We keep being asked for a rack server for training neural networks, and I'd like us to build our own: 4U high, with eight GPU cards and two processors, air-cooled. Plan on 3,000 a year. It goes into standard 19-inch racks (EIA-310, 450 mm between posts) on our own slide rails, whose inner members are 1.2 mm sheet with keyholes, 7.4 mm at the entry and 4.3 mm in the slot. Nothing may stick out more than 850 mm behind the front posts. Keep it under 30 kg without cards, drives and memory. Crews will haul it out by the front handles, so allow 250 N on each.

The cards are double-width PCIe x16, 266.7 x 111.15 mm, 300 W and up to 1.4 kg each, and we want room for two network cards besides. The processors are LGA 4094, up to 280 W, with 16 DDR4 modules each. At the front I need 24 drives, 2.5-inch and 15 mm thick. Four of those bays are for NVMe and must be easy to tell apart. Customers' racks have two 230 V feeds with 10 A C13 outlets. The server must keep running at full load when either feed dies, or any two supplies. It runs day and night with inlet air up to 35 °C, and the exhaust may be at most 20 K warmer, even with one fan dead. Drives, fans and supplies get changed while it runs, without tools, and no latch should need more than 30 N.

We have our own sheet-metal shop with lasers, punches, presses, brakes, welding and a paint line. Moulders, casters, machinists, extruders, platers, spring makers and board assemblers are all within reach, and the usual electronics distributors.

# The design

**What the brief adds up to**

Cards take 8 x 300 = 2,400 W and processors 560 W. Eight strong fans at 60 W add 480 W. That makes 3,440 W, and I budget 4,000 W to cover drives, memory, network cards and conversion losses.

Carrying 4,000 W away at a 20 K rise, with inlet air at 35 °C, takes 4,000 / (1.146 x 1,005 x 20) = 0.174 m³/s, or 174 l/s, with a fan dead. Loaded, the server weighs roughly 26 kg plus 11 kg of cards and 7 kg of drives and memory, so about 430 N hangs on the rails.

**Fitting cards and supplies into one length**

Twenty-one card brackets at 20.32 mm pitch take 427 mm of the 432.6 mm between the side walls. That serves eight GPUs, two more x16 slots and a short slot, and leaves no width for supplies beside the cards. Supplies in line behind the cards would add their own 185 mm to the 762 mm the layout needs, which gives 947 mm against the 850 mm allowed. So the supplies lie on the floor and the cards stand above them.

The height just works. The supplies reach 41.2 mm, a sheet deck covers them, and the slot board's top is at 57.4 mm. A card seated in its slot ends at about 172 mm, 3 mm under the cover. Six bay walls support the deck under the cards' 110 N.

From the front come drives, fans, processors, then cards over supplies. Flat cables join each GPU slot to the motherboard, because the slots sit 49 mm above it.

**Twenty-four drives across the front**

Laid flat, only five carriers fit across with guides between them, and five rows would be 86 mm high. Standing upright at 17.2 mm pitch, all 24 fit in one row, in three groups of eight. Their bezels are 79 mm high, and the front above them is open for air.

A carrier is a steel tray with a plastic bezel, lever and button. Pressing the button frees the lever, and a torsion spring swings it out 50°. Shut, the lever's heel stands in a slot in the cage roof, so the carrier cannot creep off its plug. The four NVMe bays get the same button in orange instead of red.

**Air with one fan dead**

A single row of four fans loses a quarter of its flow when one stops, and air runs back through the dead one. I use two rows, so each of the four columns has two 92 x 38 mm fans in series and the partner keeps blowing. Each fan gives 190 CFM (90 l/s) free, against the 43 l/s that a column must pass.

The fan plates, a shelf with an apron down to the floor, and a foam strip under the cover close the ways back. Mesh openings of about 137 cm² and lever vents of 45 cm² let air in at about 9.5 m/s.

Each fan sits in a moulded holder that slides down under studs on the plate. A tooth on each of two springy arms clicks under a stud, and a blind plug mates at the foot.

**Two processors at 280 W**

A solid finned block would have to spread 280 W sideways through its own base. I use towers instead. Five 6 mm heat pipes rise from a copper base into 44 aluminium fins with about 0.56 m² of surface, and each tower has its own fan. Four sprung shoulder screws press the base on the lid with about 80 N each.

**Power when half the supplies are gone**

A 10 A outlet allows about 2,300 W, so I choose 2,000 W plug-in supplies in the common CRPS format. Four are needed, two on each feed. Each pair shares a power board, with one supply from each feed, and each board also feeds four cards.

The worst case is both supplies on one board failing. The other board then sends everything except its own cards' 4 x 225 W through its bars: 333 - 75 = 258 A. Cable for that would be thick and stiff over such a short distance, so I use tinned copper bars, 32 x 3 mm. At the 6.6 mm stud hole, 76 mm² is left, which gives 3.4 A/mm². The terminals are rated 300 A.

**A cover that opens without tools**

Fans are changed from above, so the cover must come off quickly. Six pins run in L-shaped slots in the side walls. Two buttons press down steel leaf springs, whose hooks leave windows in a fixed strip. The cover slides back 20 mm and lifts off. Screws would need a tool, and a hinged lid, 574 mm long, would stand upright over the server during the work.

Before that the server must slide out, and ordinary rack screws would need a tool too. So each ear has a captive thumbscrew in its lower hole, for an M6 cage nut in the rack. Its neck, 4.4 mm thick, lies in a 4.8 mm notch in the ear cover, which the thread cannot pass, and the ear's closed slot keeps it from slipping out sideways. It has 6 mm of travel, and pulled forward its tip lies within the ear. The 11 mm knob clears the bulge of the ear cover by 1.5 mm and, when tight, stands 8.7 mm in front of it for the fingers. The rails carry the weight. If someone pulls a handle with 250 N before loosening the screw, two turns of thread see about 250 / (3.14 x 5 x 2 x 0.75) = 11 MPa. The upper holes stay free for ordinary screws in transport.

**How the pieces are made at 3,000 a year**

- **Large sheet parts** (tub, covers, deck, fan plates, rear panel) are galvanised steel, 1.0 or 1.2 mm, turret-punched and bent. This needs no tool of their own, but asks for one bend radius and reliefs at the corners.
- **Repeated sheet parts** justify progressive dies: 72,000 trays, 63,000 slot blanks, 9,000 mesh panels and 6,000 cage plates. Dividers, bay walls and bus bars are flat blanks.
- **Bezels, levers, release buttons and fan holders** are moulded in flame-retardant PC-ABS, with draft and even walls.
- **Ear covers** are zinc castings, and the left one holds the control board. Handles are bent 12 x 8 mm aluminium bar.
- **Bought:** fans, supplies, sockets, heat pipes, cables, grommets and screws. The thumbscrews are turned to order.

**Order of assembly**

1. Set the studs and standoffs in the tub.
2. Close the drive cage round the carriers, rivet it in and screw on the backplane.
3. Fit the motherboard, processors and sinks.
4. Fit the power boards, bus bars, bay walls, deck and slot board.
5. Close the rear with its panel and blanks, then plug in the cables.
6. Fit the fan shelf, fan plates and fans.
7. Slide the thumbscrews into the ear covers and screw these to the ears with the handles. Fit the front frame, mesh, ears, cross bar, top panel and strip.
8. Slide in the supplies, then the cover.

**Check against the brief**

- **Rack:** met. The ears are 482.6 mm across and 177 mm high. Behind them the widest point is the ear screws, 446.2 mm of 450. The rail studs fit the keyholes: 6.8 mm heads in 7.4 mm, 4 mm necks in 4.3 mm, and a 2.2 mm gap for the 1.2 mm sheet.
- **Depth:** met, 762 mm of 850 to the supplies' handles.
- **Mass:** 26 kg estimated against 30 kg; to be weighed.
- **Handles:** met by calculation. At 250 N the bar sees 250 x 72 / 4 / 128 = 35 MPa, and the ear beside it 250 x 11 / (72 x 2.5² / 6) = 37 MPa. The aluminium yields at about 170 MPa, the steel usually above 140.
- **Cards, memory and drives:** met. There are eight double-width places, two more x16 slots, 32 memory sockets and 24 bays.
- **Loss of a feed or any two supplies:** two supplies give just the 4,000 W that I budget, with no margin above it. The real full load is to be measured. If it is higher, or the two share it unevenly, the supplies must be larger, within what an outlet allows.
- **Exhaust:** I estimate a 16 K rise with a fan stopped; to be tested. That takes 217 l/s, and the pressure loss has still to be checked against the fans' curve. Their rated life, running day and night, is to be asked of the maker.
- **Changing parts live, without tools:** met for supplies, and for drives already screwed into a spare carrier. Two thumbscrews free the server to slide out, and the cover and the fans, changed with their holders, need no tool either. The foam seal comes off with the cover and air escapes ahead of the cards, so the change should be short; how short must be tested before fans count as met. The rear cords need slack to follow, and the fans need finger guards, which aren't in the model yet. Missed for a bare drive, which still needs a screwdriver. Before release, the trays must hold it without screws. Pins could stand in its screw holes, but a clip that keeps it on them against the pull of its plug, in the 1.4 mm between the drive and the next tray, has still to be worked out. The model doesn't have such trays yet.
- **Latch force:** met by calculation, against 30 N, for the carrier button (about 7 N) and the cover buttons (about 8 N each, to lower the hook of a 14 x 0.6 mm leaf by 1.1 mm). The fans' teeth and the supplies' latches are to be tested.

Weak spots still open:

- The carrier lever does not push the drive off its plug; the user pulls on the open lever. That pull is to be tested; above 30 N the lever needs an ejecting toe.
- Until the trays hold drives without screws, the drive screws need small heads, 4.3 mm across, to lie flush in the thin tray.
- The lever vents are 6.5 x 7.2 mm, coarser than the mesh, so radio screening at the front needs a test, and smaller vents if it fails.
- The heat pipes lie fully in their grooves for only 19 mm before they curve up, so the sinks need a test at 280 W.

design.py (build123d, millimetres) builds the pieces and their assembly, and ends with product, the parts list, where each made piece names the folder of its shop programs. Its other words: bodies: what moves as one, the first standing still; joins: how the copies of a body hold; joints: a tree, each at 0 in the pose drawn; after: joints that move first; holds_by: the pair that keeps a setting, or hand, or load; lifts_off: kept on by its weight, or free to be pulled out; stops: copies that meet at the end of a range; followers: pushed along until they touch; springs: their two ends; cables: drawn only; order: each copy with the way it comes from, and how far; show: about six seconds of the product at work; set: formed after fitting; comes_out: pulls right out; flexes: a piece that bends as the hinge; limbs: a latch, tab or flap that bends as part of its piece; carries: the load of its use; yearly: how many are made in a year; spec: the ratings, loads, sizes and flows of such a product; turn: leaves its place by turning; tools: tool points with their payload. Part 1 of 2:

FILE: design.py
"""4U rack server for eight GPU cards, as sold: without cards, memory or rails."""
import math

from build123d import *


# Chassis
WIDTH, DEPTH, HEIGHT = 437, 737, 176
T, THICK, BEND_R, RELIEF = 1, 1.2, 1.2, 1.5  # panels; tub, frame and rear panel; inside radius; bend relief
OUT = WIDTH / 2 - T  # the tub's outside
IN = OUT - THICK
TOP = HEIGHT - T  # underside of the top panels
REAR = DEPTH - T - 0.2
SKIRT_Z, SEAM_Z = 161, 166.5  # lower edge of the top panels' skirts; their screws and pins
LIP_X, LIP_Z = 209, 6
RAIL_STUDS = [(y, z) for y in (180, 300, 440, 512, 610) for z in (56, 82)]
STUD_NECK, STUD_HEAD, STUD_GAP, STUD_TAIL, STUD_SINK = 4, 6.8, 2.2, 3, 4.2

# Top panel, strip and cover
PANEL_Y, STRIP_Y, COVER_Y, SEAM = 3, 122, 163, 0.3
DIMPLES = [(x, y) for x in (-175, -51.5, 88, 174) for y in (40, 91)]
DIMPLE_D, DIMPLE_H = 17, 3
TAB_XS, TAB_W = (-179, -93.5, 0, 93.5, 179), 15
STRIP_SCREWS = [(-54, 127.5), (54, 127.5)]
LOUVRE_XS, LOUVRE_Y = [-193, *range(-128, 129, 32), 193], 196
LOUVRE_L, LOUVRE_W, LOUVRE_H = 28, 7, 2.4
LATCH_X, BUTTON_Y, BUTTON_D, LATCH_RIVET_YS = 166, 173, 12, (197.5, 208)
LATCH_T, LATCH_W, LATCH_ROOT, CATCH_Y = 0.6, 14, 195, 159
HOOK_W, HOOK_L, HOOK_H, LATCH_R = 7, 4.5, 1.1, 5
DOT_D, DOT_H, DOT_RING, DOT_COUNT = 1.5, 0.2, 8.2, 16
COVER_PIN_YS, COVER_TRAVEL = (285, 480, 670), 20

# Front
FRAME_SIDE, BAR_Z = 30, (86.6, 96)
GROUP_XS = (-140, 0, 140)  # three mesh panels over three groups of eight carriers
MESH_T, MESH_W, MESH_TOP, MESH_WINDOW = 1, 136, 167, 124
MESH_HEX, MESH_PITCH, MESH_COUNT = 4.2, 5.4, (23, 13)
MESH_TAB_XS, MESH_TAB_W, MESH_TAB_L, MESH_TAB_FLARE = (-40, 40), 10, 3.5, 45
EAR_T, EAR_X, EAR_H = 2.5, 241.3, 177  # EIA-310 panel, 4U
RACK_X, RACK_ZS = 232.55, (5.95, 171.05)  # EIA-310 holes, 465.1 apart
EAR_SCREWS = [(20, z) for z in (30, 105, 148)]
HANDLE_X, HANDLE_ZS, HANDLE_REACH, HANDLE_R, HANDLE_BAR = 231, (88, 160), 29, 18, (8, 12)
TRIM_T, TRIM_W, POD_Z, POD_L, POD_H, POD_WALL = 2.2, 20.6, 44, 62, 11.5, 1.5
KEY_YS, LAMP_YS, CONTROL_PLUG_Y, CONTROL_SCREW_YS, CONTROL_Z = (15, 6), (-2, -8), -16, (-23, 23), 4  # from the pod's middle
LEAD_HOLE, LEAD_HOLE_D = (12, POD_Z), 8
KNOB_D, KNOB_L, NECK_D, NECK_L, NECK_SLOT, TIP_L = 11, 18, 4.4, TRIM_T + 6, 4.8, 2.4  # captive thumbscrews, M6, with 6 mm of travel

# Drive cage and carriers for 2.5-inch drives
BAY_PITCH, CARRIER_W, CARRIER_Z, FACE_Y = 17.2, 15.9, (7, 86), -4
BAY_XS = [group + BAY_PITCH * (k - 3.5) for group in GROUP_XS for k in range(8)]
GUIDE_YS, GUIDE_W, GUIDE_L = (38, 92), 28, 4.5
CAGE_Y, CAGE_Z, CAGE_H = (7, 125), 46.4, 72.3  # front and rear; middle; clear height
CAGE_RIVETS, BACKPLANE_SCREWS = [(45, 9), (105, 9)], [(x, 5.6) for x in (-190, -70, 70, 190)]  # from the plate's face
DIVIDER_XS, DIVIDER_TAB_YS, TONGUE = (-70, 70), (14, 113), 7
DRIVE, DRIVE_Y, DRIVE_PLUG = (15, 100.45, 69.85), 20.4, (3.5, 4.8)  # SFF-8201; its plug, from its underside and its middle, SFF-8223
DRIVE_HOLES = [(DRIVE_Y + DRIVE[1] - y, CAGE_Z + z) for y in (14, 90.6) for z in (-30.86, 30.86)]
TRAY_T, TRAY_H, TRAY_Y = 0.8, 71.8, (21, 120)
BEZEL_WALL, PIVOT, PIN_D, POSTS, PEG_D, PEG_SINK = 1.5, (2, 78), 2, [(8, 18), (12, 68.8)], 2.4, 3.4
BEZEL_H = CARRIER_W - TRAY_T - BEZEL_WALL
LEVER_W, LEVER_FIN, LEVER_R = BEZEL_H - 0.4, 3, 6
HEEL_Y, HEEL_H = (11, 14), 1.5
VENT_ZS, VENT = (38, 46.5, 55, 63.5), (7.2, 6.5)
COIL_R, COIL_WIRE, COIL_TURNS, COIL_PITCH, COIL_LEG = 2.8, 0.6, 11.5, 0.8, 9
FLEXURE_ROOT, BUTTON_SWING, LEVER_STOP_Z, LEVER_SWING, DRAFT = (15, 23.6), 6, 71, 50, 0.5

# Fans: two rows of four, 92 mm frames with holes on an 82.5 square
FAN, FAN_T, FAN_HOLES, FAN_BORE, FAN_HUB, FAN_FLANGE = 92, 38, 82.5, 88, 40, 4
FAN_XS, FAN_YS, FAN_Z = (-150, -50, 50, 150), (174, 231), 118  # FAN_YS: rear faces of the fan plates
SHELF_Z, SHELF_Y, BEAM_Z, BEAM_W = 50, (172, 255), 171.5, 16
FAN_STUDS = [(x, FAN_Z + z) for x in range(-200, 201, 100) for z in (-40, 42)]
HOLDER_T, HOLDER_X, HOLDER_FOOT, HOLDER_ARM, HOLDER_TOOTH_Z = 2, 47.8, SHELF_Z - FAN_Z + 0.2, (2.5, 1.8, 19), 40  # arm: width, slit, root
PLUG_Y, PLUG_Z, PLUG_NOSE = 10, -54, (10, 6)
GROMMETS, GROMMET_D = [(-190, 26), (0, 26), (190, 26)], 30

# Motherboard, processors and sinks
BOARD_Z, BOARD_T, BOARD_X, BOARD_Y, TONGUE_X = 6, 2.4, 212, (182, 502), 57
BOARD_TOP = BOARD_Z + BOARD_T
BOARD_SCREWS = [*[(x, y) for x in (-204, -70, 70, 204) for y in (190, 492)], *[(x, y) for x in (-204, 0, 204) for y in (258, 420)],
                *[(x, y) for x in (-48, 48) for y in (600, 700)]]
CPU_XS, CPU_Y, CPU, CPU_WATTS = (-105, 105), 340, (58.5, 75.4, 6), 280
SOCKET, SINK_SCREWS, POST_H = (78, 126, 3), [(x, y) for x in (-28, 28) for y in (-58, 58)], 7
MEMORY_SLOT = (6.4, 142, 6)
REGULATOR, REGULATOR_SINK_H, REGULATORS = (36, 20, 6), 18, [(x, CPU_Y + y) for x in CPU_XS for y in (-74, 74)]
DIMM_XS = [cpu + side * (48.7 + 7.5 * k) for cpu in CPU_XS for side in (-1, 1) for k in range(8)]
BASE, BASE_Z = (68, 126, 6), BOARD_TOP + SOCKET[2] + CPU[2]
PIPE_D, PIPE_X, PIPE_R, PIPE_H, PIPE_YS = 6, 27.5, 18, 113, (-17, -6, 5, 16, 27)
FIN_T, FIN_PITCH, FIN_COUNT, FIN_Z = 0.4, 2, 44, 46
FIN_OUTLINE = [(-46, -23), (46, -23), (46, 38), (28, 52), (-28, 52), (-46, 38)]
CAP_Z, CAP_Y, SINK_FAN_Z, SINK_FAN_T = 135, -29, 85, 25
SHOULDER_L, SPRING_D, SPRING_WIRE = 20, 7, 1.2
SPRING_L = BOARD_TOP + POST_H + SHOULDER_L - BASE_Z - BASE[2]

# Supplies (CRPS), deck and cards (PCIe CEM)
PSU, PSU_CARD_Z, SUPPLY_SOCKET = (73.5, 185, 40), 12, (71, 16, 9)
INLET, INLET_X = (21, 22, 29), 19
WALL_XS = [side * (60.3 + k * (PSU[0] + 0.6 + T)) for side in (-1, 1) for k in range(3)]
PSU_XS = [(WALL_XS[k] + WALL_XS[k + 1]) / 2 for k in (0, 1, 3, 4)]
WALL_Y, WALL_TAB_YS, PSU_CATCH_Y = (553, REAR - 2.6), (575, 705), REAR - 10
POWER_BOARD, POWER_BOARD_XS = (149, 44), [sum(PSU_XS[:2]) / 2, sum(PSU_XS[2:]) / 2]
POWER_BOARD_Y, POWER_BOARD_HOLES = REAR - PSU[1] - 2 - POWER_BOARD[1] / 2, [(x, y) for x in (-69, 69) for y in (-16, 2)]
POWER_BOARD_SCREWS = [(middle + x, POWER_BOARD_Y + y) for middle in POWER_BOARD_XS for x, y in POWER_BOARD_HOLES]
DECK_Y, DECK_Z, PORT_Y = 545, 42.8, REAR - 12.3
TIE_XS, TIE_ZS, TIE_W = (-54, 54), (16, 34), 10  # tabs that tie floor and rear panel to the deck's apron
PORTS = [(-40, 17, 14), (-19, 17, 14), (2, 17, 14), (32, 15.5, 16.5)]  # x, width, height: three RJ45, a USB pair
SLOT_PITCH, SLOT_KEY, BRACKET_Y, BRACKET_W, BRACKET_L, BLANK_T = 20.32, 14.5, 720, 18.42, 120, 0.8
BRACKET_XS = [SLOT_PITCH * k for k in range(-10, 11)]
*SLOT_XS, SHORT_SLOT_X = [x + 7.2 for x in BRACKET_XS[1::2] + BRACKET_XS[-1:]]
GPU_XS, SLOT_Y, SLOT_LENGTHS, RECEPTACLE = SLOT_XS[:4] + SLOT_XS[6:], BRACKET_Y - 59.05 + SLOT_KEY, (89, 56), (28, 11, 6)
SLOT_BOARD_Z, SLOT_BOARD_T, SLOT_BOARD_X, SLOT_BOARD_Y = DECK_Z - T + 14, 1.6, 215, (486, 716)
SLOT_BOARD_TOP = SLOT_BOARD_Z + SLOT_BOARD_T
SLOT_BOARD_SCREWS = [(x, y) for x in SLOT_XS[::3] for y in (560, 698)]
LEDGE_Z, BLANK_SCREW_Y = SLOT_BOARD_TOP + 104.9, BRACKET_Y + 6.5
RIBBON_X, RIBBON_FOLD, RIBBON_YS = -21, 444, (466, 612)  # beside its slot; the two receptacles' mouths

# Plugs of the leads, on their boards
GPU_HEADERS, SUPPLY_SIDEBAND, POWER_PLUG_Y = [(x, 0) for x in (-48, -16, 16, 48)], (45, -14), 564
SLACK_Y, SLACK_Z, SLACK_R = 425, 44, 22  # a card's lead lies in a loop until it is plugged into the card's tail
FAN_HEADERS, SINK_FAN_HEADERS = [(x, y) for y in (205, 225) for x in FAN_XS], [(x + 27, 245) for x in CPU_XS]
PANEL_HEADER, DRIVE_POWER, DRIVE_SIDEBAND, DRIVE_DATA = (-185, 205), (0, 205), (25, 205), [(x, 205) for x in (-100, 100, 185)]
FEED_Y, SLOT_POWER, SLOT_SIDEBAND = 490, (-25, 490), (25, 490)
SLOT_BOARD_POWER, SLOT_BOARD_SIDEBAND = (-25, 525), (25, 525)
BACKPLANE_POWER, BACKPLANE_SIDEBAND, BACKPLANE_DATA = (0, -21.8), (30, -27), [(x, 29) for x in GROUP_XS]

# Bus bars for 12 V and its return, from each power board to the motherboard
TERMINAL, TERMINAL_STUD, TERMINAL_XS, TERMINAL_Y = (16, 13, 10), 11, (0, -48), -14.5  # from the power board's middle
BUS_BAR, BUS_BAR_AMPS, BUS_BAR_Z, NUT_H = (32, 38, 3), 260, BOARD_TOP + TERMINAL[2], 6.4
BUS_BAR_XS, BUS_BAR_YS = [middle + x for middle in POWER_BOARD_XS for x in TERMINAL_XS], (FEED_Y, POWER_BOARD_Y + TERMINAL_Y)
TERMINALS = [(x, y) for y in BUS_BAR_YS for x in BUS_BAR_XS]

# M3 screws through the side walls, (y, z)
SIDE_SCREWS = {"panel": [(45, SEAM_Z), (100, SEAM_Z)], "bar": [(131, SEAM_Z), (151, SEAM_Z)], "shelf": [(195, 40), (240, 40)],
               "plates": [(y - 10, z) for y in FAN_YS for z in (68, 145)], "deck": [(570, 50), (690, 50)],
               "rear": [(BRACKET_Y - 10, z) for z in (70, 148)]}
COLLAR_H = {3: 1.1, 4: 1.3}  # with the sheet, 3.5 to 4.5 turns of thread

SIDES = (-1, 1)
UP, DOWN = (Align.CENTER, Align.CENTER, Align.MIN), (Align.CENTER, Align.CENTER, Align.MAX)
CUT = Mode.SUBTRACT


# ---------------------------------------------------------------- features

def span(middle, size):
    return middle - size / 2, middle + size / 2


def block(x, y, z, mode=Mode.ADD):
    """A box between two x, two y and two z."""
    with Locations(tuple(sum(pair) / 2 for pair in (x, y, z))):
        Box(*(abs(b - a) for a, b in (x, y, z)), mode=mode)


def facing(way, points):
    """Places whose z axis points that way."""
    return [Plane(point, z_dir=way).location for point in points]


def on_walls(x, spots, way=1):
    """Places at -x and +x, facing outward (or inward)."""
    return [place for side in SIDES for place in facing((side * way, 0, 0), [(side * x, y, z) for y, z in spots])]


def folded(axis, ends, t, *points, r=BEND_R):
    """Sheet that runs along an axis; the points follow one face of its section, and the metal lies to their left."""
    plane = {"x": Plane.YZ.offset(ends[0]), "y": Plane.XZ.offset(-ends[1]), "z": Plane.XY.offset(ends[0])}[axis]
    with BuildPart() as sheet:
        with BuildSketch(plane):
            with BuildLine():
                Polyline(*points)
                offset(amount=t, side=Side.LEFT, kind=Kind.INTERSECTION)
            make_face()
        extrude(amount=ends[1] - ends[0])
        corners = sheet.edges().filter_by(Axis(plane.origin, plane.z_dir))
        for before, point, after in zip(points, points[1:], points[2:]):
            to_left = (Vector(point) - before).cross(Vector(after) - point).Z > 0
            outer, inner = corners.sort_by_distance(plane.from_local_coords(point))[:2][::1 if to_left else -1]
            fillet(inner, r)
            fillet(outer, r + t)
    return sheet.part


def holes(places, d, t=THICK):
    with Locations(*places):
        Cylinder(d / 2, 2 * t, mode=CUT)


def collars(places, t, thread=3):
    """Extruded and tapped holes."""
    with Locations(*places):
        Cylinder((thread + t) / 2, COLLAR_H[thread], align=UP)
    holes(places, thread, 1.5)


def countersinks(places, d, sink, t):
    with Locations(*places):
        CounterSinkHole(d / 2, sink / 2, t, 90)


def lances(places, w, l, rise, t):
    """Tabs cut on three sides; each turns up about its root at y = -l / 2."""
    with Locations(*places):
        block(span(0, w), span(0, l), (-t, 0), CUT)
        with Locations(Location((0, -l / 2, -t / 2), (rise, 0, 0))):
            block(span(0, w), (0, l), span(0, t))


def turned(*points):
    """A solid of revolution about z through (radius, z)."""
    with BuildPart() as solid:
        with BuildSketch(Plane.XZ):
            Polygon(*points, align=None)
        revolve(axis=Axis.Z)
    return solid.part


def patch(x, y, mode=Mode.ADD):
    """A rectangle between two x and two y."""
    with Locations((sum(x) / 2, sum(y) / 2)):
        Rectangle(abs(x[1] - x[0]), abs(y[1] - y[0]), mode=mode)


# ---------------------------------------------------------------- chassis

def ties(y, zs=TIE_ZS, way=1):
    return facing((0, way, 0), [(x, y, z) for x in TIE_XS for z in zs])


def make_tub():
    with BuildPart() as tub:
        add(folded("y", (0, REAR), THICK, (-OUT, TOP - BEND_R), (-OUT, 0), (OUT, 0), (OUT, TOP - BEND_R)))
        block(span(0, 2 * (LIP_X + RELIEF)), (0, 4), (0, THICK), CUT)
        add(folded("x", (-LIP_X, LIP_X), THICK, (0, LIP_Z), (0, 0), (6, 0)))
        with Locations([(x, REAR) for x in TIE_XS]):
            block(span(0, TIE_W + 2 * RELIEF), (-2.5, 0), (0, THICK), CUT)
            add(folded("x", span(0, TIE_W), THICK, (-6, 0), (THICK, 0), (THICK, TIE_ZS[0] + 5)))
        holes(ties(REAR, TIE_ZS[:1]), 3.4)
        with Locations([(0, y) for y in COVER_PIN_YS]):  # L-slots for the cover's pins
            slot = STUD_NECK + 0.3
            block((-OUT, OUT), (-slot / 2, COVER_TRAVEL), span(SEAM_Z, slot), CUT)
            block((-OUT, OUT), (COVER_TRAVEL - slot / 2 - 1, COVER_TRAVEL + slot / 2), (SEAM_Z - slot / 2, TOP), CUT)
        with Locations([(x, y) for x in WALL_XS for y in WALL_TAB_YS]):
            Box(T + 0.2, TONGUE + 0.3, 2 * THICK, mode=CUT)
        holes(BOARD_SCREWS + POWER_BOARD_SCREWS, 4.2)
        holes(on_walls(OUT, [spot for name, spots in SIDE_SCREWS.items() if name != "panel" for spot in spots]), 3.4)
        holes(on_walls(OUT, cage_rivet_spots()), 3.1)
        holes(on_walls(OUT, EAR_SCREWS), 4.5)
        holes(on_walls(OUT, [LEAD_HOLE])[:1], LEAD_HOLE_D)
        collars(on_walls(IN, SIDE_SCREWS["panel"], -1), THICK)
        countersinks(on_walls(IN, RAIL_STUDS, -1), STUD_TAIL + 0.1, STUD_SINK, THICK)
    return tub.part


def make_stud(t, tail=0):
    """Spool stud, staked into a countersink in sheet of thickness t; with a tail, its blank."""
    neck, head, shank, sink = STUD_NECK / 2, STUD_HEAD / 2, STUD_TAIL / 2, STUD_SINK / 2 - 0.05
    end = [(shank, -t - tail), (0, -t - tail)] if tail else [(shank, sink - shank - t), (sink, -t), (0, -t)]
    return turned((0, STUD_GAP + 1), (head, STUD_GAP + 1), (head, STUD_GAP), (neck, STUD_GAP), (neck, 0), (shank, 0), *end)


def top_channel(ends, half=WIDTH / 2):
    return folded("y", ends, T, (half, SKIRT_Z), (half, HEIGHT), (-half, HEIGHT), (-half, SKIRT_Z))


def make_top_panel():
    with BuildPart() as panel:
        add(top_channel((12, STRIP_Y)))
        block(span(0, 2 * IN - RELIEF), (PANEL_Y, 12), (TOP, HEIGHT))
        with Locations([(x, STRIP_Y) for x in TAB_XS]):
            block(span(0, TAB_W + 2 * RELIEF), (-3, 0), (TOP, HEIGHT), CUT)
            add(folded("x", span(0, TAB_W), T, (0, HEIGHT - 7), (0, HEIGHT), (-4, HEIGHT)))
        for z, mode in ((TOP, Mode.ADD), (HEIGHT, CUT)):
            with Locations([(x, y, z) for x, y in DIMPLES]):
                Cone(DIMPLE_D / 2, DIMPLE_D / 2 + DIMPLE_H, DIMPLE_H, align=DOWN, mode=mode)
        holes([(x, y, TOP - DIMPLE_H) for x, y in DIMPLES], 4.2)
        holes(on_walls(OUT, SIDE_SCREWS["panel"]), 3.4)
    return panel.part


def make_strip():
    with BuildPart() as strip:
        add(top_channel((STRIP_Y + SEAM, COVER_Y)))
        with Locations([(side * LATCH_X, CATCH_Y) for side in SIDES]):
            block(span(0, HOOK_W + 1.5), (-HOOK_L - 1, 0.7), (TOP, HEIGHT), CUT)
        holes([(x, y, TOP) for x, y in STRIP_SCREWS] + on_walls(OUT, SIDE_SCREWS["bar"]), 3.4)
    return strip.part


def make_cross_bar():
    """Stiffener under both seams of the strip."""
    front, rear = STRIP_Y - 12, COVER_Y + 7
    with BuildPart() as bar:
        add(folded("y", (front + 3.5, rear), T, (IN, 160), (IN, TOP), (-IN, TOP), (-IN, 160)))
        add(folded("x", span(0, 2 * IN - 7), T, (front + 5, TOP), (front, TOP), (front, TOP - 12)))
        with Locations([(x, STRIP_Y) for x in TAB_XS]):
            block(span(0, TAB_W + 1), (-T - BEND_R - 0.2, 0.2), (TOP - T, TOP), CUT)
        with Locations([(side * LATCH_X, 0) for side in SIDES]):
            block(span(0, LATCH_W + 2), (CATCH_Y - 17, rear), (TOP - T, TOP), CUT)
        collars(facing((0, 0, -1), [(x, y, TOP - T) for x, y in STRIP_SCREWS]) + on_walls(IN - T, SIDE_SCREWS["bar"], -1), T)
    return bar.part


def button_dots():
    """A ring of raised dots round each button."""
    return [Pos(side * LATCH_X, BUTTON_Y, HEIGHT) * dot for side in SIDES for dot in PolarLocations(DOT_RING, DOT_COUNT).local_locations]


def make_cover():
    half, w, l, h = WIDTH / 2 + 0.2, LOUVRE_W / 2, LOUVRE_L / 2, LOUVRE_H
    with BuildPart() as cover:
        add(top_channel((COVER_Y + SEAM, DEPTH - 3.5), half))
        add(folded("x", span(0, 2 * half - 7), T, (DEPTH, HEIGHT - 9), (DEPTH, HEIGHT), (DEPTH - 6, HEIGHT)))
        for z, mode in ((TOP, Mode.ADD), (HEIGHT, CUT)):
            with Locations([(x, LOUVRE_Y, z) for x in LOUVRE_XS]):
                ConvexPolyhedron([(-l, -w, 0), (l, -w, 0), (l, w, 0), (-l, w, 0), (h - l, w, -h), (l - h, w, -h)], align=None, mode=mode)
        holes([(side * LATCH_X, BUTTON_Y, TOP) for side in SIDES], BUTTON_D + 1)
        for z, mode in ((0, Mode.ADD), (-T, CUT)):
            with Locations(*button_dots()), Locations((0, 0, z)):
                Cylinder(DOT_D / 2, DOT_H, align=UP, mode=mode)
        countersinks([(side * LATCH_X, y, HEIGHT) for side in SIDES for y in LATCH_RIVET_YS], 3.1, 4.5, T)
        countersinks(on_walls(half, [(y, SEAM_Z) for y in COVER_PIN_YS]), STUD_TAIL + 0.1, STUD_SINK, T)
    return cover.part

def make_latch_spring():
    """Leaf under the cover; its crest presses under the strip, its hook stands in the strip's window. The fan plate's beam ends its travel."""
    knee = CATCH_Y - HOOK_L
    with BuildPart() as leaf:
        add(folded("x", span(0, LATCH_W), LATCH_T, (LATCH_RIVET_YS[1] + 6, 0), (knee - 3, 0), (knee - 6.5, 0.5), (knee - 10.5, -1), r=LATCH_R))
        block(span(0, HOOK_W + 2), (knee - 1.2, CATCH_Y + 1.2), (-LATCH_T, 0), CUT)
        add(folded("x", span(0, HOOK_W), LATCH_T, (CATCH_Y, HOOK_H), (knee, 0), (knee - 2, 0), r=LATCH_R))
        holes([(0, y) for y in LATCH_RIVET_YS], 3.1)
        holes([(0, BUTTON_Y)], 5.1)
    return leaf.part


def make_cover_button(tail=0):
    """Staked to the latch spring; with a tail, its blank."""
    r, t = BUTTON_D / 2, LATCH_T
    end = [(2.5, -t - tail), (0, -t - tail)] if tail else [(2.5, -t), (3.2, -t), (3.2, -t - 0.6), (0, -t - 0.6)]
    return turned((0, 1.4), (r - 0.5, 1.4), (r, 0.9), (r, 0), (2.5, 0), *end)


def make_cover_seal():
    """Soft open-cell foam, which the cover's weight presses on the fan beam."""
    with BuildPart() as seal:
        Box(2 * IN - 4, 6, 5, align=DOWN)
    return seal.part

# ---------------------------------------------------------------- front

def make_front_frame():
    with BuildPart() as frame:
        add(folded("z", (2.5, TOP - 4), THICK, (-IN, FRAME_SIDE), (-IN, 0), (IN, 0), (IN, FRAME_SIDE)))
        add(folded("x", span(0, 2 * IN - 8), THICK, (14, TOP), (0, TOP), (0, TOP - 6)))
        block(span(0, 2 * LIP_X + 0.6), (0, THICK), (0, BAR_Z[0]), CUT)
        with Locations([(x, 0) for x in GROUP_XS]):
            block(span(0, MESH_WINDOW), (0, THICK), (BAR_Z[1], MESH_TOP), CUT)
        holes(on_walls(IN, [LEAD_HOLE])[:1], LEAD_HOLE_D + 5)
        collars(on_walls(IN - THICK, EAR_SCREWS, -1), THICK, 4)
    return frame.part


def make_mesh_panel(flare=MESH_TAB_FLARE):
    """Four tabs are flared behind the frame; without flare, as stamped."""
    z, knee = (MESH_TOP - BAR_Z[1]) / 2 - 0.2, THICK - 0.2
    tip = Vector(knee, z) + Vector(MESH_TAB_L, 0).rotate(Axis.Z, flare)
    tab = [(tip.X, tip.Y), (knee, z)] if flare else [(tip.X, z)]
    columns, rows = MESH_COUNT
    with BuildPart() as mesh:
        with BuildSketch(Plane.XZ):
            Rectangle(MESH_W, 2 * z + 4)
            with Locations([(x, side * z) for x in MESH_TAB_XS for side in SIDES]):
                Rectangle(MESH_TAB_W + 2 * RELIEF, 4, mode=CUT)
            with Locations([(MESH_PITCH * (k - (columns - 1 + row % 2) / 2), MESH_PITCH * math.sin(math.pi / 3) * (row - rows // 2))
                            for row in range(rows) for k in range(columns + row % 2)]):
                RegularPolygon(MESH_HEX / 2, 6, major_radius=False, rotation=30, mode=CUT)
        extrude(amount=MESH_T)
        with Locations([Location((x, 0, 0), (0, turn, 0)) for x in MESH_TAB_XS for turn in (0, 180)]):
            add(folded("x", span(0, MESH_TAB_W), MESH_T, *tab, (-MESH_T, z), (-MESH_T, z - 3), r=MESH_T / 2))
    return mesh.part


def make_ear(side):
    with BuildPart() as ear:
        add(folded("z", (0, EAR_H), EAR_T, (OUT, FRAME_SIDE), (OUT, -EAR_T), (EAR_X, -EAR_T), r=EAR_T))
        block((OUT, EAR_X), (11, FRAME_SIDE), (SKIRT_Z - 2, EAR_H), CUT)
        with BuildSketch(Plane.XZ):
            with Locations([(RACK_X, z) for z in RACK_ZS]):
                SlotOverall(10, 6.8)
        extrude(amount=EAR_T, mode=CUT)
        holes(facing((1, 0, 0), [(OUT, y, z) for y, z in EAR_SCREWS]), 4.5, EAR_T)
        countersinks(facing((0, 1, 0), [(HANDLE_X, 0, z) for z in HANDLE_ZS]), 4.3, 7.6, EAR_T)
        if side < 0:  # way out for the control board's lead
            block((OUT, OUT + 9), (-EAR_T, LEAD_HOLE[0] + 7), span(LEAD_HOLE[1], 13), CUT)
            mirror(about=Plane.YZ, mode=Mode.REPLACE)
    return ear.part


def make_ear_cover(side):
    """Trim plate with a hollow pod, drawn face up; the left one holds the control board."""
    with BuildPart() as trim:
        with BuildSketch():
            patch(span(0, TRIM_W), (-POD_Z, EAR_H - POD_Z))
            with Locations((side * (RACK_X - HANDLE_X), RACK_ZS[1] - POD_Z)):
                SlotOverall(10, 6.8, mode=CUT)
            with Locations([(0, z - POD_Z) for z in HANDLE_ZS]):
                Circle(2.25, mode=CUT)
        extrude(amount=TRIM_T, taper=2)
        # the thumbscrew's neck slides in from the edge
        block((side * (RACK_X - HANDLE_X - 5), side * TRIM_W), span(RACK_ZS[0] - POD_Z, NECK_SLOT), (0, TRIM_T), CUT)
        for wall, mode in ((0, Mode.ADD), (POD_WALL, CUT)):
            with BuildPart(mode=mode) as pod:
                with BuildSketch():
                    RectangleRounded(TRIM_W - 2 * wall, POD_L - 2 * wall, 3 - wall)
                extrude(amount=POD_H - wall, taper=2)
                fillet(pod.edges().group_by(Axis.Z)[-1], 2 - wall)
        if side < 0:
            with Locations([(0, y, CONTROL_Z + 1.6) for y in CONTROL_SCREW_YS]):
                Cone(2.4, 2.6, POD_H - CONTROL_Z - 2, align=UP)
                Cylinder(1, 4.6, align=UP, mode=CUT)
            holes([(0, y, POD_H) for y in KEY_YS], 4.4, 2)
            holes([(0, y, POD_H) for y in LAMP_YS], 3.4, 2)
    return trim.part


def make_handle():
    rise = HANDLE_ZS[1] - HANDLE_ZS[0]
    depth, width = HANDLE_BAR
    with BuildPart() as handle:
        add(folded("z", span(0, width), depth, (rise + depth / 2, 0), (rise + depth / 2, HANDLE_REACH + depth / 2),
                   (-depth / 2, HANDLE_REACH + depth / 2), (-depth / 2, 0), r=HANDLE_R - depth / 2))
        with Locations(*facing((0, 1, 0), [(0, 0), (rise, 0)])):
            Cylinder(2, 10, align=UP, mode=CUT)
            Cylinder(1.65, 12, align=UP, mode=CUT)
    return handle.part


# ---------------------------------------------------------------- drive cage and carriers

def cage_rivet_spots():
    return [(y, CAGE_Z + side * (CAGE_H / 2 - z)) for side in SIDES for y, z in CAGE_RIVETS]


def cage_guides():
    """A tab on both sides of each bay; each is lanced out of the floor of its own group."""
    return [Location((group + BAY_PITCH * k - way * GUIDE_L / 2, y), (0, 0, 90 * way))
            for group in GROUP_XS for k in range(-4, 5) for way in [1 if k > 0 else -1] for y in GUIDE_YS]


def heel_slots():
    x = CARRIER_W / 2 - BEZEL_WALL - 0.2 - LEVER_FIN / 2
    return [(bay + x, 0) for bay in BAY_XS]


def make_cage_plate():
    """Floor of the cage and, turned over, its roof."""
    front, rear = CAGE_Y
    with BuildPart() as plate:
        add(folded("y", (FRAME_SIDE + 2, rear - 3.5), T, (-IN, 16), (-IN, -T), (IN, -T), (IN, 16)))
        block(span(0, 2 * IN - 7), (front, FRAME_SIDE + 2), (-T, 0))
        add(folded("x", span(0, 2 * IN - 7), T, (rear - 6, -T), (rear, -T), (rear, 9.3)))
        with Locations(heel_slots()):
            block(span(0, LEVER_FIN + 1), (HEEL_Y[0] - 0.4, HEEL_Y[1] + 1.5), (-T, 0), CUT)
        with Locations([(x, y) for x in DIVIDER_XS for y in DIVIDER_TAB_YS]):
            Box(T + 0.2, TONGUE + 0.3, 2 * T, mode=CUT)
        lances(cage_guides(), GUIDE_W, GUIDE_L, 90, T)
        holes(on_walls(IN, CAGE_RIVETS), 3.1)
        collars(facing((0, -1, 0), [(x, rear - T, z) for x, z in BACKPLANE_SCREWS]), T)
    return plate.part


def make_cage_divider(spread=2):
    """Its tongues are staked over floor and roof, and tie them together; without spread, as stamped."""
    with BuildPart() as divider:
        with BuildSketch():
            patch((CAGE_Y[0] + 1, CAGE_Y[1] - 7), (0, CAGE_H / 2))
            with Locations([(y, CAGE_H / 2) for y in DIVIDER_TAB_YS]):
                patch(span(0, TONGUE), (0, T))
                patch(span(0, TONGUE + spread), (T, T + 9 / (TONGUE + spread)))
            mirror(about=Plane.XZ)
        extrude(amount=T / 2, both=True)
    return divider.part


def make_tray():
    x, (low, high) = CARRIER_W / 2, span(CAGE_Z, TRAY_H)
    edge = x - TRAY_T - DRIVE[0]
    with BuildPart() as tray:
        add(folded("y", TRAY_Y, TRAY_T, (edge, low), (x, low), (x, high), (edge, high), r=TRAY_T))
        with BuildSketch(Plane.YZ.offset(x - TRAY_T)):
            patch((FACE_Y + 2, TRAY_Y[0] - RELIEF), span(CAGE_Z, TRAY_H - 0.8))
            patch((0, TRAY_Y[0]), span(CAGE_Z, TRAY_H - 4.4))
        extrude(amount=TRAY_T)
        with BuildSketch(Plane.YZ):
            with Locations((sum(TRAY_Y) / 2, CAGE_Z)):
                RectangleRounded(64, 44, 5)
            with Locations(PIVOT):
                Circle(PIN_D / 2 + 0.05)
        extrude(amount=x, mode=CUT)
        with Locations(Location((-x, TRAY_Y[1], CAGE_Z), (0, 0, 45))):  # lead-in
            Box(4, 4, TRAY_H, mode=CUT)
        countersinks(facing((1, 0, 0), [(x, y, z) for y, z in DRIVE_HOLES]), 3.2, 4.3, TRAY_T)
        countersinks(facing((1, 0, 0), [(x, y, z) for y, z in POSTS]), PEG_D + 0.1, PEG_SINK, TRAY_T)
    return tray.part


def make_bezel(tail=0):
    """Drawn on its side, like lever and button. Its pegs are heat-staked in the tray; with a tail, as moulded."""
    (low, high), stop, rear = CARRIER_Z, CAGE_Y[0], DRIVE_Y - 1
    (root_y, root_z), seat = FLEXURE_ROOT, PIVOT[0] + COIL_R + COIL_WIRE / 2
    with BuildPart() as bezel:
        with BuildSketch():
            patch((FACE_Y, stop), CARRIER_Z)
            patch((stop, rear), span(CAGE_Z, TRAY_H - 2 * TRAY_T - 0.4))
            with Locations(PIVOT):
                Circle(PIN_D / 2 - 0.01, mode=CUT)
        extrude(amount=-BEZEL_WALL)
        with BuildSketch():
            patch((FACE_Y, stop), (low, low + 1.6))
            patch((FACE_Y, stop), (high - 1.6, high))
            patch((FACE_Y + 2.05, rear), (31, 32.6))  # the shut lever lies on this rib
            patch((seat, seat + 1.5), (66, LEVER_STOP_Z))  # seat of the spring
            patch((seat, POSTS[1][0] + 1.5), (LEVER_STOP_Z - 1.6, LEVER_STOP_Z))  # stop of the open lever
            patch((0.8, 2.4), (low + 1, 13))  # stop of the button
            patch((root_y - 1.6, rear - 0.2), (12.2, root_z - 2.6))  # pocket for the button's root
            patch((root_y + 0.4, rear - 0.2), (13, root_z + 2.2))
            patch((root_y, root_y + 2), (13.8, root_z + 0.6), CUT)
            with Locations(POSTS):
                Circle(2)
        extrude(amount=BEZEL_H, taper=DRAFT)
        with Locations([(y, z, BEZEL_H) for y, z in POSTS]):
            Cylinder(PEG_D / 2, TRAY_T + tail, align=UP)
            if not tail:
                with Locations((0, 0, TRAY_T)):
                    Cone(PEG_D / 2, PEG_SINK / 2 - 0.05, (PEG_SINK - PEG_D) / 2 - 0.05, align=DOWN)
    return bezel.part


def lever_vents():
    with BuildPart() as vents:
        with Locations([(0, z) for z in VENT_ZS]):
            block((FACE_Y, FACE_Y + 2), span(0, VENT[1]), span(LEVER_W / 2 - LEVER_FIN, VENT[0]))
    return vents.part


def make_lever():
    (y, z), back, roof = PIVOT, FACE_Y + 2, CAGE_Z + CAGE_H / 2
    pad = y - COIL_R - COIL_WIRE / 2
    sole = [tuple(Vector(y, z) + Vector(reach, LEVER_STOP_Z - z).rotate(Axis.Z, LEVER_SWING))[:2] for reach in (0, 11.3)]
    with BuildPart() as lever:
        with BuildSketch() as bar:
            with BuildLine():
                Polyline((FACE_Y, z), (FACE_Y, 26.4), (-2.4, 26.4), (-2.4, 24.6), (-1.6, 24.6), (-0.5, 25.9), (-0.5, 28), (back, 29.5),
                         (back, 67.5), (pad, 68.5), (pad, 70.5), (back, 71.5), (back, z))
                outer, inner = CenterArc(PIVOT, LEVER_R, 110, 70), CenterArc(PIVOT, LEVER_R - 2, 110, 70)
                Line(outer @ 0, inner @ 0)
            make_face()
            with Locations(PIVOT):
                Circle(2.2)
        extrude(amount=LEVER_W - LEVER_FIN, taper=DRAFT)
        with BuildSketch():  # the fin; its heel locks in the cage's roof, and its sole lies on the bezel's stop when open
            add(bar.sketch)
            with Locations(PIVOT):
                Circle(LEVER_R)
            Polygon((back, 34), (0.5, 37), (3, 66), (3, 72.5), *sole, (HEEL_Y[1], roof + HEEL_H), (HEEL_Y[0], roof + HEEL_H),
                    (HEEL_Y[0], roof - 0.3), (back, roof - 0.3), align=None)
        extrude(amount=-LEVER_FIN)
        holes([PIVOT], PIN_D + 0.2, LEVER_W)
        add(lever_vents(), mode=CUT)
    return lever.part


def make_release_button():
    """Pad and catch on a springy arm."""
    y, z = FLEXURE_ROOT
    with BuildPart() as button:
        with BuildSketch():
            Polygon((FACE_Y, 10.6), (FACE_Y + 1.8, 10.6), (FACE_Y + 1.8, z - 0.8), (y, z - 0.8), (y, 13.8), (y + 2, 13.8), (y + 2, z + 0.6),
                    (-2.7, z + 0.6), (-2.7, 25.8), (-3.2, 25.8), (FACE_Y, 24.6), align=None)
        extrude(amount=LEVER_W, taper=DRAFT)
    return button.part


def make_lever_spring():
    rise = COIL_TURNS * COIL_PITCH
    with BuildPart() as spring:
        with Locations((0, 0, rise / 2)):
            Cylinder(COIL_R + COIL_WIRE / 2, rise + COIL_PITCH, rotation=(0, 0, 90))
        holes([(0, 0)], 2 * COIL_R - COIL_WIRE, 2 * rise)
        with Locations(*facing((0, -1, 0), [(COIL_R, 0, 0), (-COIL_R, 0, rise)])):
            Cylinder(COIL_WIRE / 2 - 0.01, COIL_LEG, align=UP)
    return spring.part


# ---------------------------------------------------------------- fan wall

def make_fan_shelf():
    """Carries the fan sockets; its apron shuts the way back under the fans."""
    front, rear = SHELF_Y
    with BuildPart() as shelf:
        add(folded("y", (front + 3.5, rear), T, (IN, SHELF_Z - 17), (IN, SHELF_Z), (-IN, SHELF_Z), (-IN, SHELF_Z - 17)))
        add(folded("x", span(0, 2 * IN - 7), T, (front + 6, SHELF_Z), (front, SHELF_Z), (front, THICK)))
        with Locations([(x, y + PLUG_Y, SHELF_Z) for x in FAN_XS for y in FAN_YS]):
            Box(PLUG_NOSE[0] + 4.2, PLUG_NOSE[1] + 4.2, 2 * T, mode=CUT)
        holes(facing((0, 1, 0), [(x, front, z) for x, z in GROMMETS]), GROMMET_D)
        collars(on_walls(IN - T, SIDE_SCREWS["shelf"], -1), T)
    return shelf.part


def make_fan_plate():
    with BuildPart() as plate:
        add(folded("z", (SHELF_Z, 158), T, (IN, -17), (IN, 0), (-IN, 0), (-IN, -17)))
        add(folded("x", span(0, 2 * IN - 7), T, (0, 150), (0, BEAM_Z), (-BEAM_W, BEAM_Z)))
        holes(facing((0, 1, 0), [(x, 0, FAN_Z) for x in FAN_XS]), FAN_BORE)
        countersinks(facing((0, -1, 0), [(x, -T, z) for x, z in FAN_STUDS]), STUD_TAIL + 0.1, STUD_SINK, T)
        collars(on_walls(IN - T, [(y - FAN_YS[0], z) for y, z in SIDE_SCREWS["plates"][:2]], -1), T)
    return plate.part


def make_fan_holder():
    """Its edges slide under the studs' heads; a tooth on each springy arm clicks under the upper stud. Two stiff tabs are the grip."""
    x, top, (arm, slit, root), tooth, p = HOLDER_X, FAN / 2, HOLDER_ARM, HOLDER_TOOTH_Z, FAN_HOLES / 2
    inner = x - arm - slit
    with BuildPart() as holder:
        with BuildSketch():
            patch((inner - 2, inner), (top + 0.5, top + 6))
            patch((inner - 11, inner), (top + 4, top + 6))
            mirror(about=Plane.YZ)
        extrude(amount=26, taper=DRAFT)
        with BuildSketch():
            Polygon((0, HOLDER_FOOT), (x - 2, HOLDER_FOOT), (x, HOLDER_FOOT + 5), (x, tooth - 5), (x + 1.2, tooth - 0.5), (x + 1.2, tooth),
                    (x, tooth + 1.2), (x, top), (x - arm, top), (x - arm, root), (inner, root), (inner, top + 6), (0, top + 6), align=None)
            mirror(about=Plane.YZ)
            Circle(FAN_BORE / 2, mode=CUT)
            patch(span(0, 8.6), span(PLUG_Z, 4.6), CUT)
        extrude(amount=-HOLDER_T)
        block(span(0, 10.6), span(PLUG_Z, 4.6), (-HOLDER_T, -1), CUT)
        with Locations((-p, p), (p, p)):
            Cone(2.05, 2, 4, align=UP)
        countersinks(facing((0, 0, -1), [(side * p, -p, -HOLDER_T) for side in SIDES]), 5.1, 7.1, HOLDER_T)
    return holder.part


# ---------------------------------------------------------------- processor sinks

def make_sink_base():
    with BuildPart() as base:
        Box(*BASE, align=UP)
        holes(facing((1, 0, 0), [(0, y, BASE[2]) for y in PIPE_YS]), PIPE_D, BASE[0])
        holes(SINK_SCREWS, 4.3, BASE[2])
    return base.part


def pipe_ends(z=0):
    return [(side * PIPE_X, y, z) for side in SIDES for y in PIPE_YS]


def make_fin_stack():
    high = (FIN_COUNT - 1) * FIN_PITCH + FIN_T
    (x, front), (_, rear) = FIN_OUTLINE[1:3]
    with BuildPart() as stack:
        with BuildSketch(*[Plane.XY.offset(k * FIN_PITCH) for k in range(FIN_COUNT)]):
            Polygon(*FIN_OUTLINE, align=None)
        extrude(amount=FIN_T)
        with BuildSketch():  # flanges and collars
            patch((x - FIN_T, x), (front, rear))
            mirror(about=Plane.YZ)
            with Locations(pipe_ends()):
                Circle(PIPE_D / 2 + FIN_T)
        extrude(amount=high)
        holes(pipe_ends(), PIPE_D, high)
    return stack.part


def fan_corners(y, z):
    return [(a * FAN_HOLES / 2, y, z + b * FAN_HOLES / 2) for a in SIDES for b in SIDES]


def make_sink_cap():
    """Lid of the fin stack; its apron carries the fan."""
    with BuildPart() as cap:
        add(folded("x", span(0, FAN), THICK, (FIN_OUTLINE[2][1], CAP_Z), (CAP_Y, CAP_Z), (CAP_Y, SINK_FAN_Z - FAN / 2 - 1)))
        with BuildSketch(Plane.XY.offset(CAP_Z - THICK)):
            Polygon(*FIN_OUTLINE, align=None)
        extrude(amount=THICK)
        holes(pipe_ends(CAP_Z), PIPE_D + 0.1)
        holes(facing((0, 1, 0), [(0, CAP_Y, SINK_FAN_Z)]), FAN_BORE - 4)
        collars(facing((0, 1, 0), fan_corners(CAP_Y + THICK, SINK_FAN_Z)), THICK, 4)
    return cap.part


def make_regulator_sink():
    """Extruded."""
    wide, long, _ = REGULATOR
    with BuildPart() as sink:
        with BuildSketch(Plane.XZ):
            patch(span(0, wide), (0, 2.5))
            with GridLocations((wide - 1.2) / 8, 0, 9, 1):
                patch(span(0, 1.2), (0, REGULATOR_SINK_H))
        extrude(amount=long / 2, both=True)
    return sink.part


def make_sink_spring():
    with BuildPart() as spring:
        Cylinder(SPRING_D / 2, SPRING_L, align=UP)
        Hole(SPRING_D / 2 - SPRING_WIRE)
    return spring.part


# ---------------------------------------------------------------- rear

def make_bay_wall():
    """Side of a supply bay, with the window for the supply's latch."""
    with BuildPart() as wall:
        with BuildSketch():
            patch(WALL_Y, (THICK, DECK_Z - T))
            for y in WALL_TAB_YS:
                patch(span(y, TONGUE), (0.1, DECK_Z + 1.5))
            patch((PSU_CATCH_Y - 7, PSU_CATCH_Y + 0.3), span(THICK + PSU[2] / 2, 10), CUT)
        extrude(amount=T / 2, both=True)
    return wall.part

def make_deck():
    """Roof of the supply bays; its apron is the port plate."""
    low, inner = DECK_Z - T, WALL_XS[3] + T / 2
    with BuildPart() as deck:
        add(folded("y", (DECK_Y, BRACKET_Y - 2), T, (-IN, 55), (-IN, low), (IN, low), (IN, 55)))
        block(span(0, 2 * IN - 6), (BRACKET_Y - 2, REAR - 3.5), (low, DECK_Z))
        add(folded("x", (-inner, inner), T, (REAR, THICK), (REAR, DECK_Z), (REAR - 6, DECK_Z)))
        add(folded("x", span(0, 2 * IN - 7), T, (DECK_Y - 3.5, SLOT_BOARD_Z - 3), (DECK_Y - 3.5, low), (DECK_Y + 2, low)))
        with Locations([(x, REAR) for x in TIE_XS]):  # room for the bends of the floor's tabs
            block(span(0, TIE_W + 4), (-T, 0), (0, THICK + RELIEF), CUT)
        with Locations([(x, y, low) for x in WALL_XS for y in WALL_TAB_YS]):
            Box(T + 0.2, TONGUE + 0.3, 2 * T, mode=CUT)
        with Locations([(x, BRACKET_Y - 0.6, low) for x in BRACKET_XS]):  # the brackets' tips stand in these
            Box(10.8, 1.4, 2 * T, mode=CUT)
        for x, w, h in PORTS:
            block(span(x, w), (REAR - T, REAR), (BOARD_TOP, BOARD_TOP + h), CUT)
        holes([(x, y, low) for x, y in SLOT_BOARD_SCREWS], 4.2)
        collars(on_walls(IN - T, SIDE_SCREWS["deck"], -1) + ties(REAR - T, way=-1), T)
    return deck.part

def make_rear_panel():
    y = BRACKET_Y
    with BuildPart() as panel:
        add(folded("x", span(0, 2 * IN - 7), THICK, (REAR - THICK, TOP - BEND_R), (REAR - THICK, LEDGE_Z), (y, LEDGE_Z), (y, DECK_Z), (REAR - 2, DECK_Z)))
        with Locations([(x, REAR) for x in TIE_XS]):
            add(folded("x", span(0, TIE_W), THICK, (-6, DECK_Z), (0, DECK_Z), (0, TIE_ZS[1] - 5)))
        holes(ties(REAR, TIE_ZS[1:]), 3.4)
        add(folded("z", (SLOT_BOARD_TOP + 3, LEDGE_Z - 6), THICK, (IN, y - 17), (IN, y + THICK), (-IN, y + THICK), (-IN, y - 17)))
        with Locations([(x, y) for x in BRACKET_XS]):
            block(span(0, 15), (0, THICK), (LEDGE_Z - 103, LEDGE_Z - 8), CUT)
        collars(facing((0, 0, -1), [(x, BLANK_SCREW_Y, LEDGE_Z - THICK) for x in BRACKET_XS]), THICK)
        collars(on_walls(IN - THICK, SIDE_SCREWS["rear"], -1), THICK)
    return panel.part


def make_slot_blank():
    """PCIe full-height bracket, vented."""
    t = BLANK_T
    with BuildPart() as blank:
        add(folded("x", span(0, BRACKET_W), t, (11.4, t), (-t, t), (-t, -10), r=t))
        with BuildSketch(Plane.XZ):
            Polygon((0, -10), (0, -BRACKET_L), (5.1, -BRACKET_L), (5.1, -117), (BRACKET_W / 2, -112.7), (BRACKET_W / 2, -10), align=None)
            mirror(about=Plane.YZ)
            with Locations((0, -56)), GridLocations(5.2, 5.9, 3, 15):
                Rectangle(4.2, 4.9, mode=CUT)
        extrude(amount=t)
        holes([(0, BLANK_SCREW_Y - BRACKET_Y)], 3.8)
    return blank.part


def make_bus_bar():
    wide, long, t = BUS_BAR
    with BuildPart() as bar:
        with BuildSketch():
            RectangleRounded(wide, long, t)
            with GridLocations(0, BUS_BAR_YS[1] - BUS_BAR_YS[0], 1, 2):
                Circle(3.3, mode=CUT)
        extrude(amount=t)
    return bar.part


# ---------------------------------------------------------------- boards, bare

def make_motherboard():
    with BuildPart() as board:
        with BuildSketch() as outline:
            patch((-BOARD_X, BOARD_X), BOARD_Y)
            patch((-TONGUE_X, TONGUE_X), (BOARD_Y[1], REAR - 2))
            fillet(outline.vertices(), 2)
            with Locations(*BOARD_SCREWS, *[(x + side * 5.715, PORT_Y) for x, _, _ in PORTS[:3] for side in SIDES]):  # screws; the jacks' pegs
                Circle(1.6, mode=CUT)
        extrude(amount=BOARD_T)
    return board.part


def make_power_board():
    """Ahead of each pair of supplies."""
    with BuildPart() as board:
        with BuildSketch():
            RectangleRounded(*POWER_BOARD, 2)
            with Locations(POWER_BOARD_HOLES):
                Circle(1.6, mode=CUT)
        extrude(amount=BOARD_T)
    return board.part


def make_slot_board():
    with BuildPart() as board:
        with BuildSketch():
            with Locations((0, sum(SLOT_BOARD_Y) / 2)):
                RectangleRounded(2 * SLOT_BOARD_X, SLOT_BOARD_Y[1] - SLOT_BOARD_Y[0], 2)
            with Locations(SLOT_BOARD_SCREWS):
                Circle(1.6, mode=CUT)
        extrude(amount=SLOT_BOARD_T)
    return board.part


def backplane_holes():
    return [(x, side * (CAGE_H / 2 - z)) for x, z in BACKPLANE_SCREWS for side in SIDES]


def drive_sockets():
    return [(x + CARRIER_W / 2 - TRAY_T - DRIVE_PLUG[0], DRIVE_PLUG[1]) for x in BAY_XS]


def make_backplane():
    with BuildPart() as board:
        with BuildSketch():
            RectangleRounded(2 * BOARD_X + 2, CAGE_H, 2)
            with Locations([(x - BAY_PITCH / 2, y) for x, y in drive_sockets()]):
                SlotOverall(38, 7, rotation=90, mode=CUT)
            with Locations(backplane_holes()):
                Circle(1.6, mode=CUT)
        extrude(amount=BOARD_T)
    return board.part


def make_control_board():
    with BuildPart() as board:
        with BuildSketch():
            RectangleRounded(15, POD_L - 6, 2)
            with Locations([(0, y) for y in CONTROL_SCREW_YS]):
                Circle(1.1, mode=CUT)
        extrude(amount=1.6)
    return board.part


# ---------------------------------------------------------------- bought

def make_screw(d, length, head, high, sunk=False):
    """Cross-recessed; a sunk head lies under z = 0."""
    r, top = d / 2, 0 if sunk else high
    crown = [(head / 2, 0), (r, r - head / 2)] if sunk else [(head * 0.35, high), (head / 2, high * 0.45), (head / 2, 0), (r, 0)]
    with BuildPart() as screw:
        add(turned((0, top), *crown, (r, 0.3 - length), (r - 0.3, -length), (0, -length)))
        with Locations((0, 0, top)), PolarLocations(0, 2, angular_range=180):
            Box(0.8 * d, 0.2 * d, 0.45 * d, align=DOWN, mode=CUT)
    return screw.part


def make_rivet(grip, sunk=False):
    """Semi-tubular, 3 mm, as set."""
    head = [(0, 0), (2.2, 0), (1.5, -0.7)] if sunk else [(0, 0.9), (1.6, 0.75), (2.75, 0.25), (2.75, 0), (1.5, 0)]
    return turned(*head, (1.5, -grip), (2.25, -grip), (2.25, -grip - 0.6), (1.05, -grip - 0.6), (1.05, -grip + 0.3), (0, -grip + 0.3))


def make_standoff(length):
    return turned((1.5, 0), (2.1, 0), (2.1, length), (1.5, length))


def make_pin():
    return turned((0, 0), (0.8, 0), (1, 0.2), (1, 15.8), (0.8, 16), (0, 16))


def make_shoulder_screw():
    with BuildPart() as screw:
        add(turned((0, -5), (1.5, -5), (1.5, 0), (2, 0), (2, SHOULDER_L), (3.5, SHOULDER_L), (3.5, SHOULDER_L + 3), (0, SHOULDER_L + 3)))
        with BuildSketch(Plane.XY.offset(SHOULDER_L + 3)):
            RegularPolygon(1, 6, major_radius=False)
        extrude(amount=-1.5, mode=CUT)
    return screw.part


def make_thumbscrew():
    """Drawn loosened: its thread, for a nut in the rack, lies behind the ear cover, at z = 0."""
    neck, knob, top = NECK_D / 2, KNOB_D / 2, NECK_L + KNOB_L
    return turned((0, -TIP_L), (2.6, -TIP_L), (3, 0.4 - TIP_L), (3, 0), (neck, 0), (neck, NECK_L), (knob, NECK_L), (knob, top - 0.5), (knob - 0.5, top), (0, top))


def make_grommet(d, bore, t, flange, lip):
    r, rim = d / 2, flange / 2
    return turned((bore / 2, -lip), (rim, -lip), (rim, 0), (r, 0), (r, t), (rim, t), (rim, t + lip), (bore / 2, t + lip))


def make_fan_frame(deep):
    """The outlet, with the struts, lies on z = 0."""
    with BuildPart() as frame:
        with BuildSketch(Plane.XY, Plane.XY.offset(deep - FAN_FLANGE)):
            RectangleRounded(FAN, FAN, 4)
        extrude(amount=FAN_FLANGE)
        with BuildSketch():
            Circle(FAN / 2 - 0.2)
            with PolarLocations(0, 2, 45, 180):
                Rectangle(FAN_HOLES * math.sqrt(2), 2)
            with GridLocations(FAN_HOLES, FAN_HOLES, 2, 2):
                Circle(3.8)
        extrude(amount=deep)
        Hole(FAN_BORE / 2)
        with GridLocations(FAN_HOLES, FAN_HOLES, 2, 2):
            Hole(2.15)
        with BuildSketch():
            Circle(FAN_HUB / 2)
            with PolarLocations(0, 2, 0, 180):
                Rectangle(FAN_BORE + 1, 3)
        extrude(amount=3)
    return frame.part


def make_fan_rotor(deep):
    low, high = 3.4, deep - 0.5
    with BuildPart() as blade:
        with Locations(Location((0, 0, (low + high) / 2), (45, 0, 0))):
            block((FAN_HUB / 4, FAN_BORE / 2), span(0, min(30, high - low + 6)), span(0, 1.4))
        Cylinder(FAN_BORE / 2 - 1, deep, align=UP, mode=Mode.INTERSECT)
    with BuildPart() as rotor:
        with Locations((0, 0, low)):
            Cylinder(FAN_HUB / 2, high - low, align=UP)
        with PolarLocations(0, 7):
            add(blade.part)
    return rotor.part


def make_fan_plug():
    """Snaps into the holder, with play; drawn in the holder's frame."""
    w, d = PLUG_NOSE
    middle, foot = PLUG_Y - HOLDER_T - 0.1, SHELF_Z - FAN_Z
    with BuildPart() as plug:
        block(span(0, w), (foot, PLUG_Z), span(middle, d))
        chamfer(plug.edges().group_by(Axis.Y)[0], 0.8)
        block(span(0, w + 2), span(PLUG_Z, 8), (0, middle + d / 2))
        block(span(0, 8), span(PLUG_Z, 4), (-1, 0))
        block(span(0, 9.6), span(PLUG_Z, 4), (-1.9, -1))
    return plug.part


def make_fan_socket():
    w, d = PLUG_NOSE
    with BuildPart() as socket:
        block(span(0, w + 4), span(0, d + 4), (-8, 6))
        block(span(0, w + 8), span(0, d + 6), (0, 1.2))
        block(span(0, w + 5.2), span(0, 4), (-3, -T))
        block(span(0, w + 0.3), span(0, d + 0.3), (-0.5, 6), CUT)
        chamfer(socket.faces().sort_by(Axis.Z)[-1].inner_wires()[0].edges(), 1.2)
    return socket.part
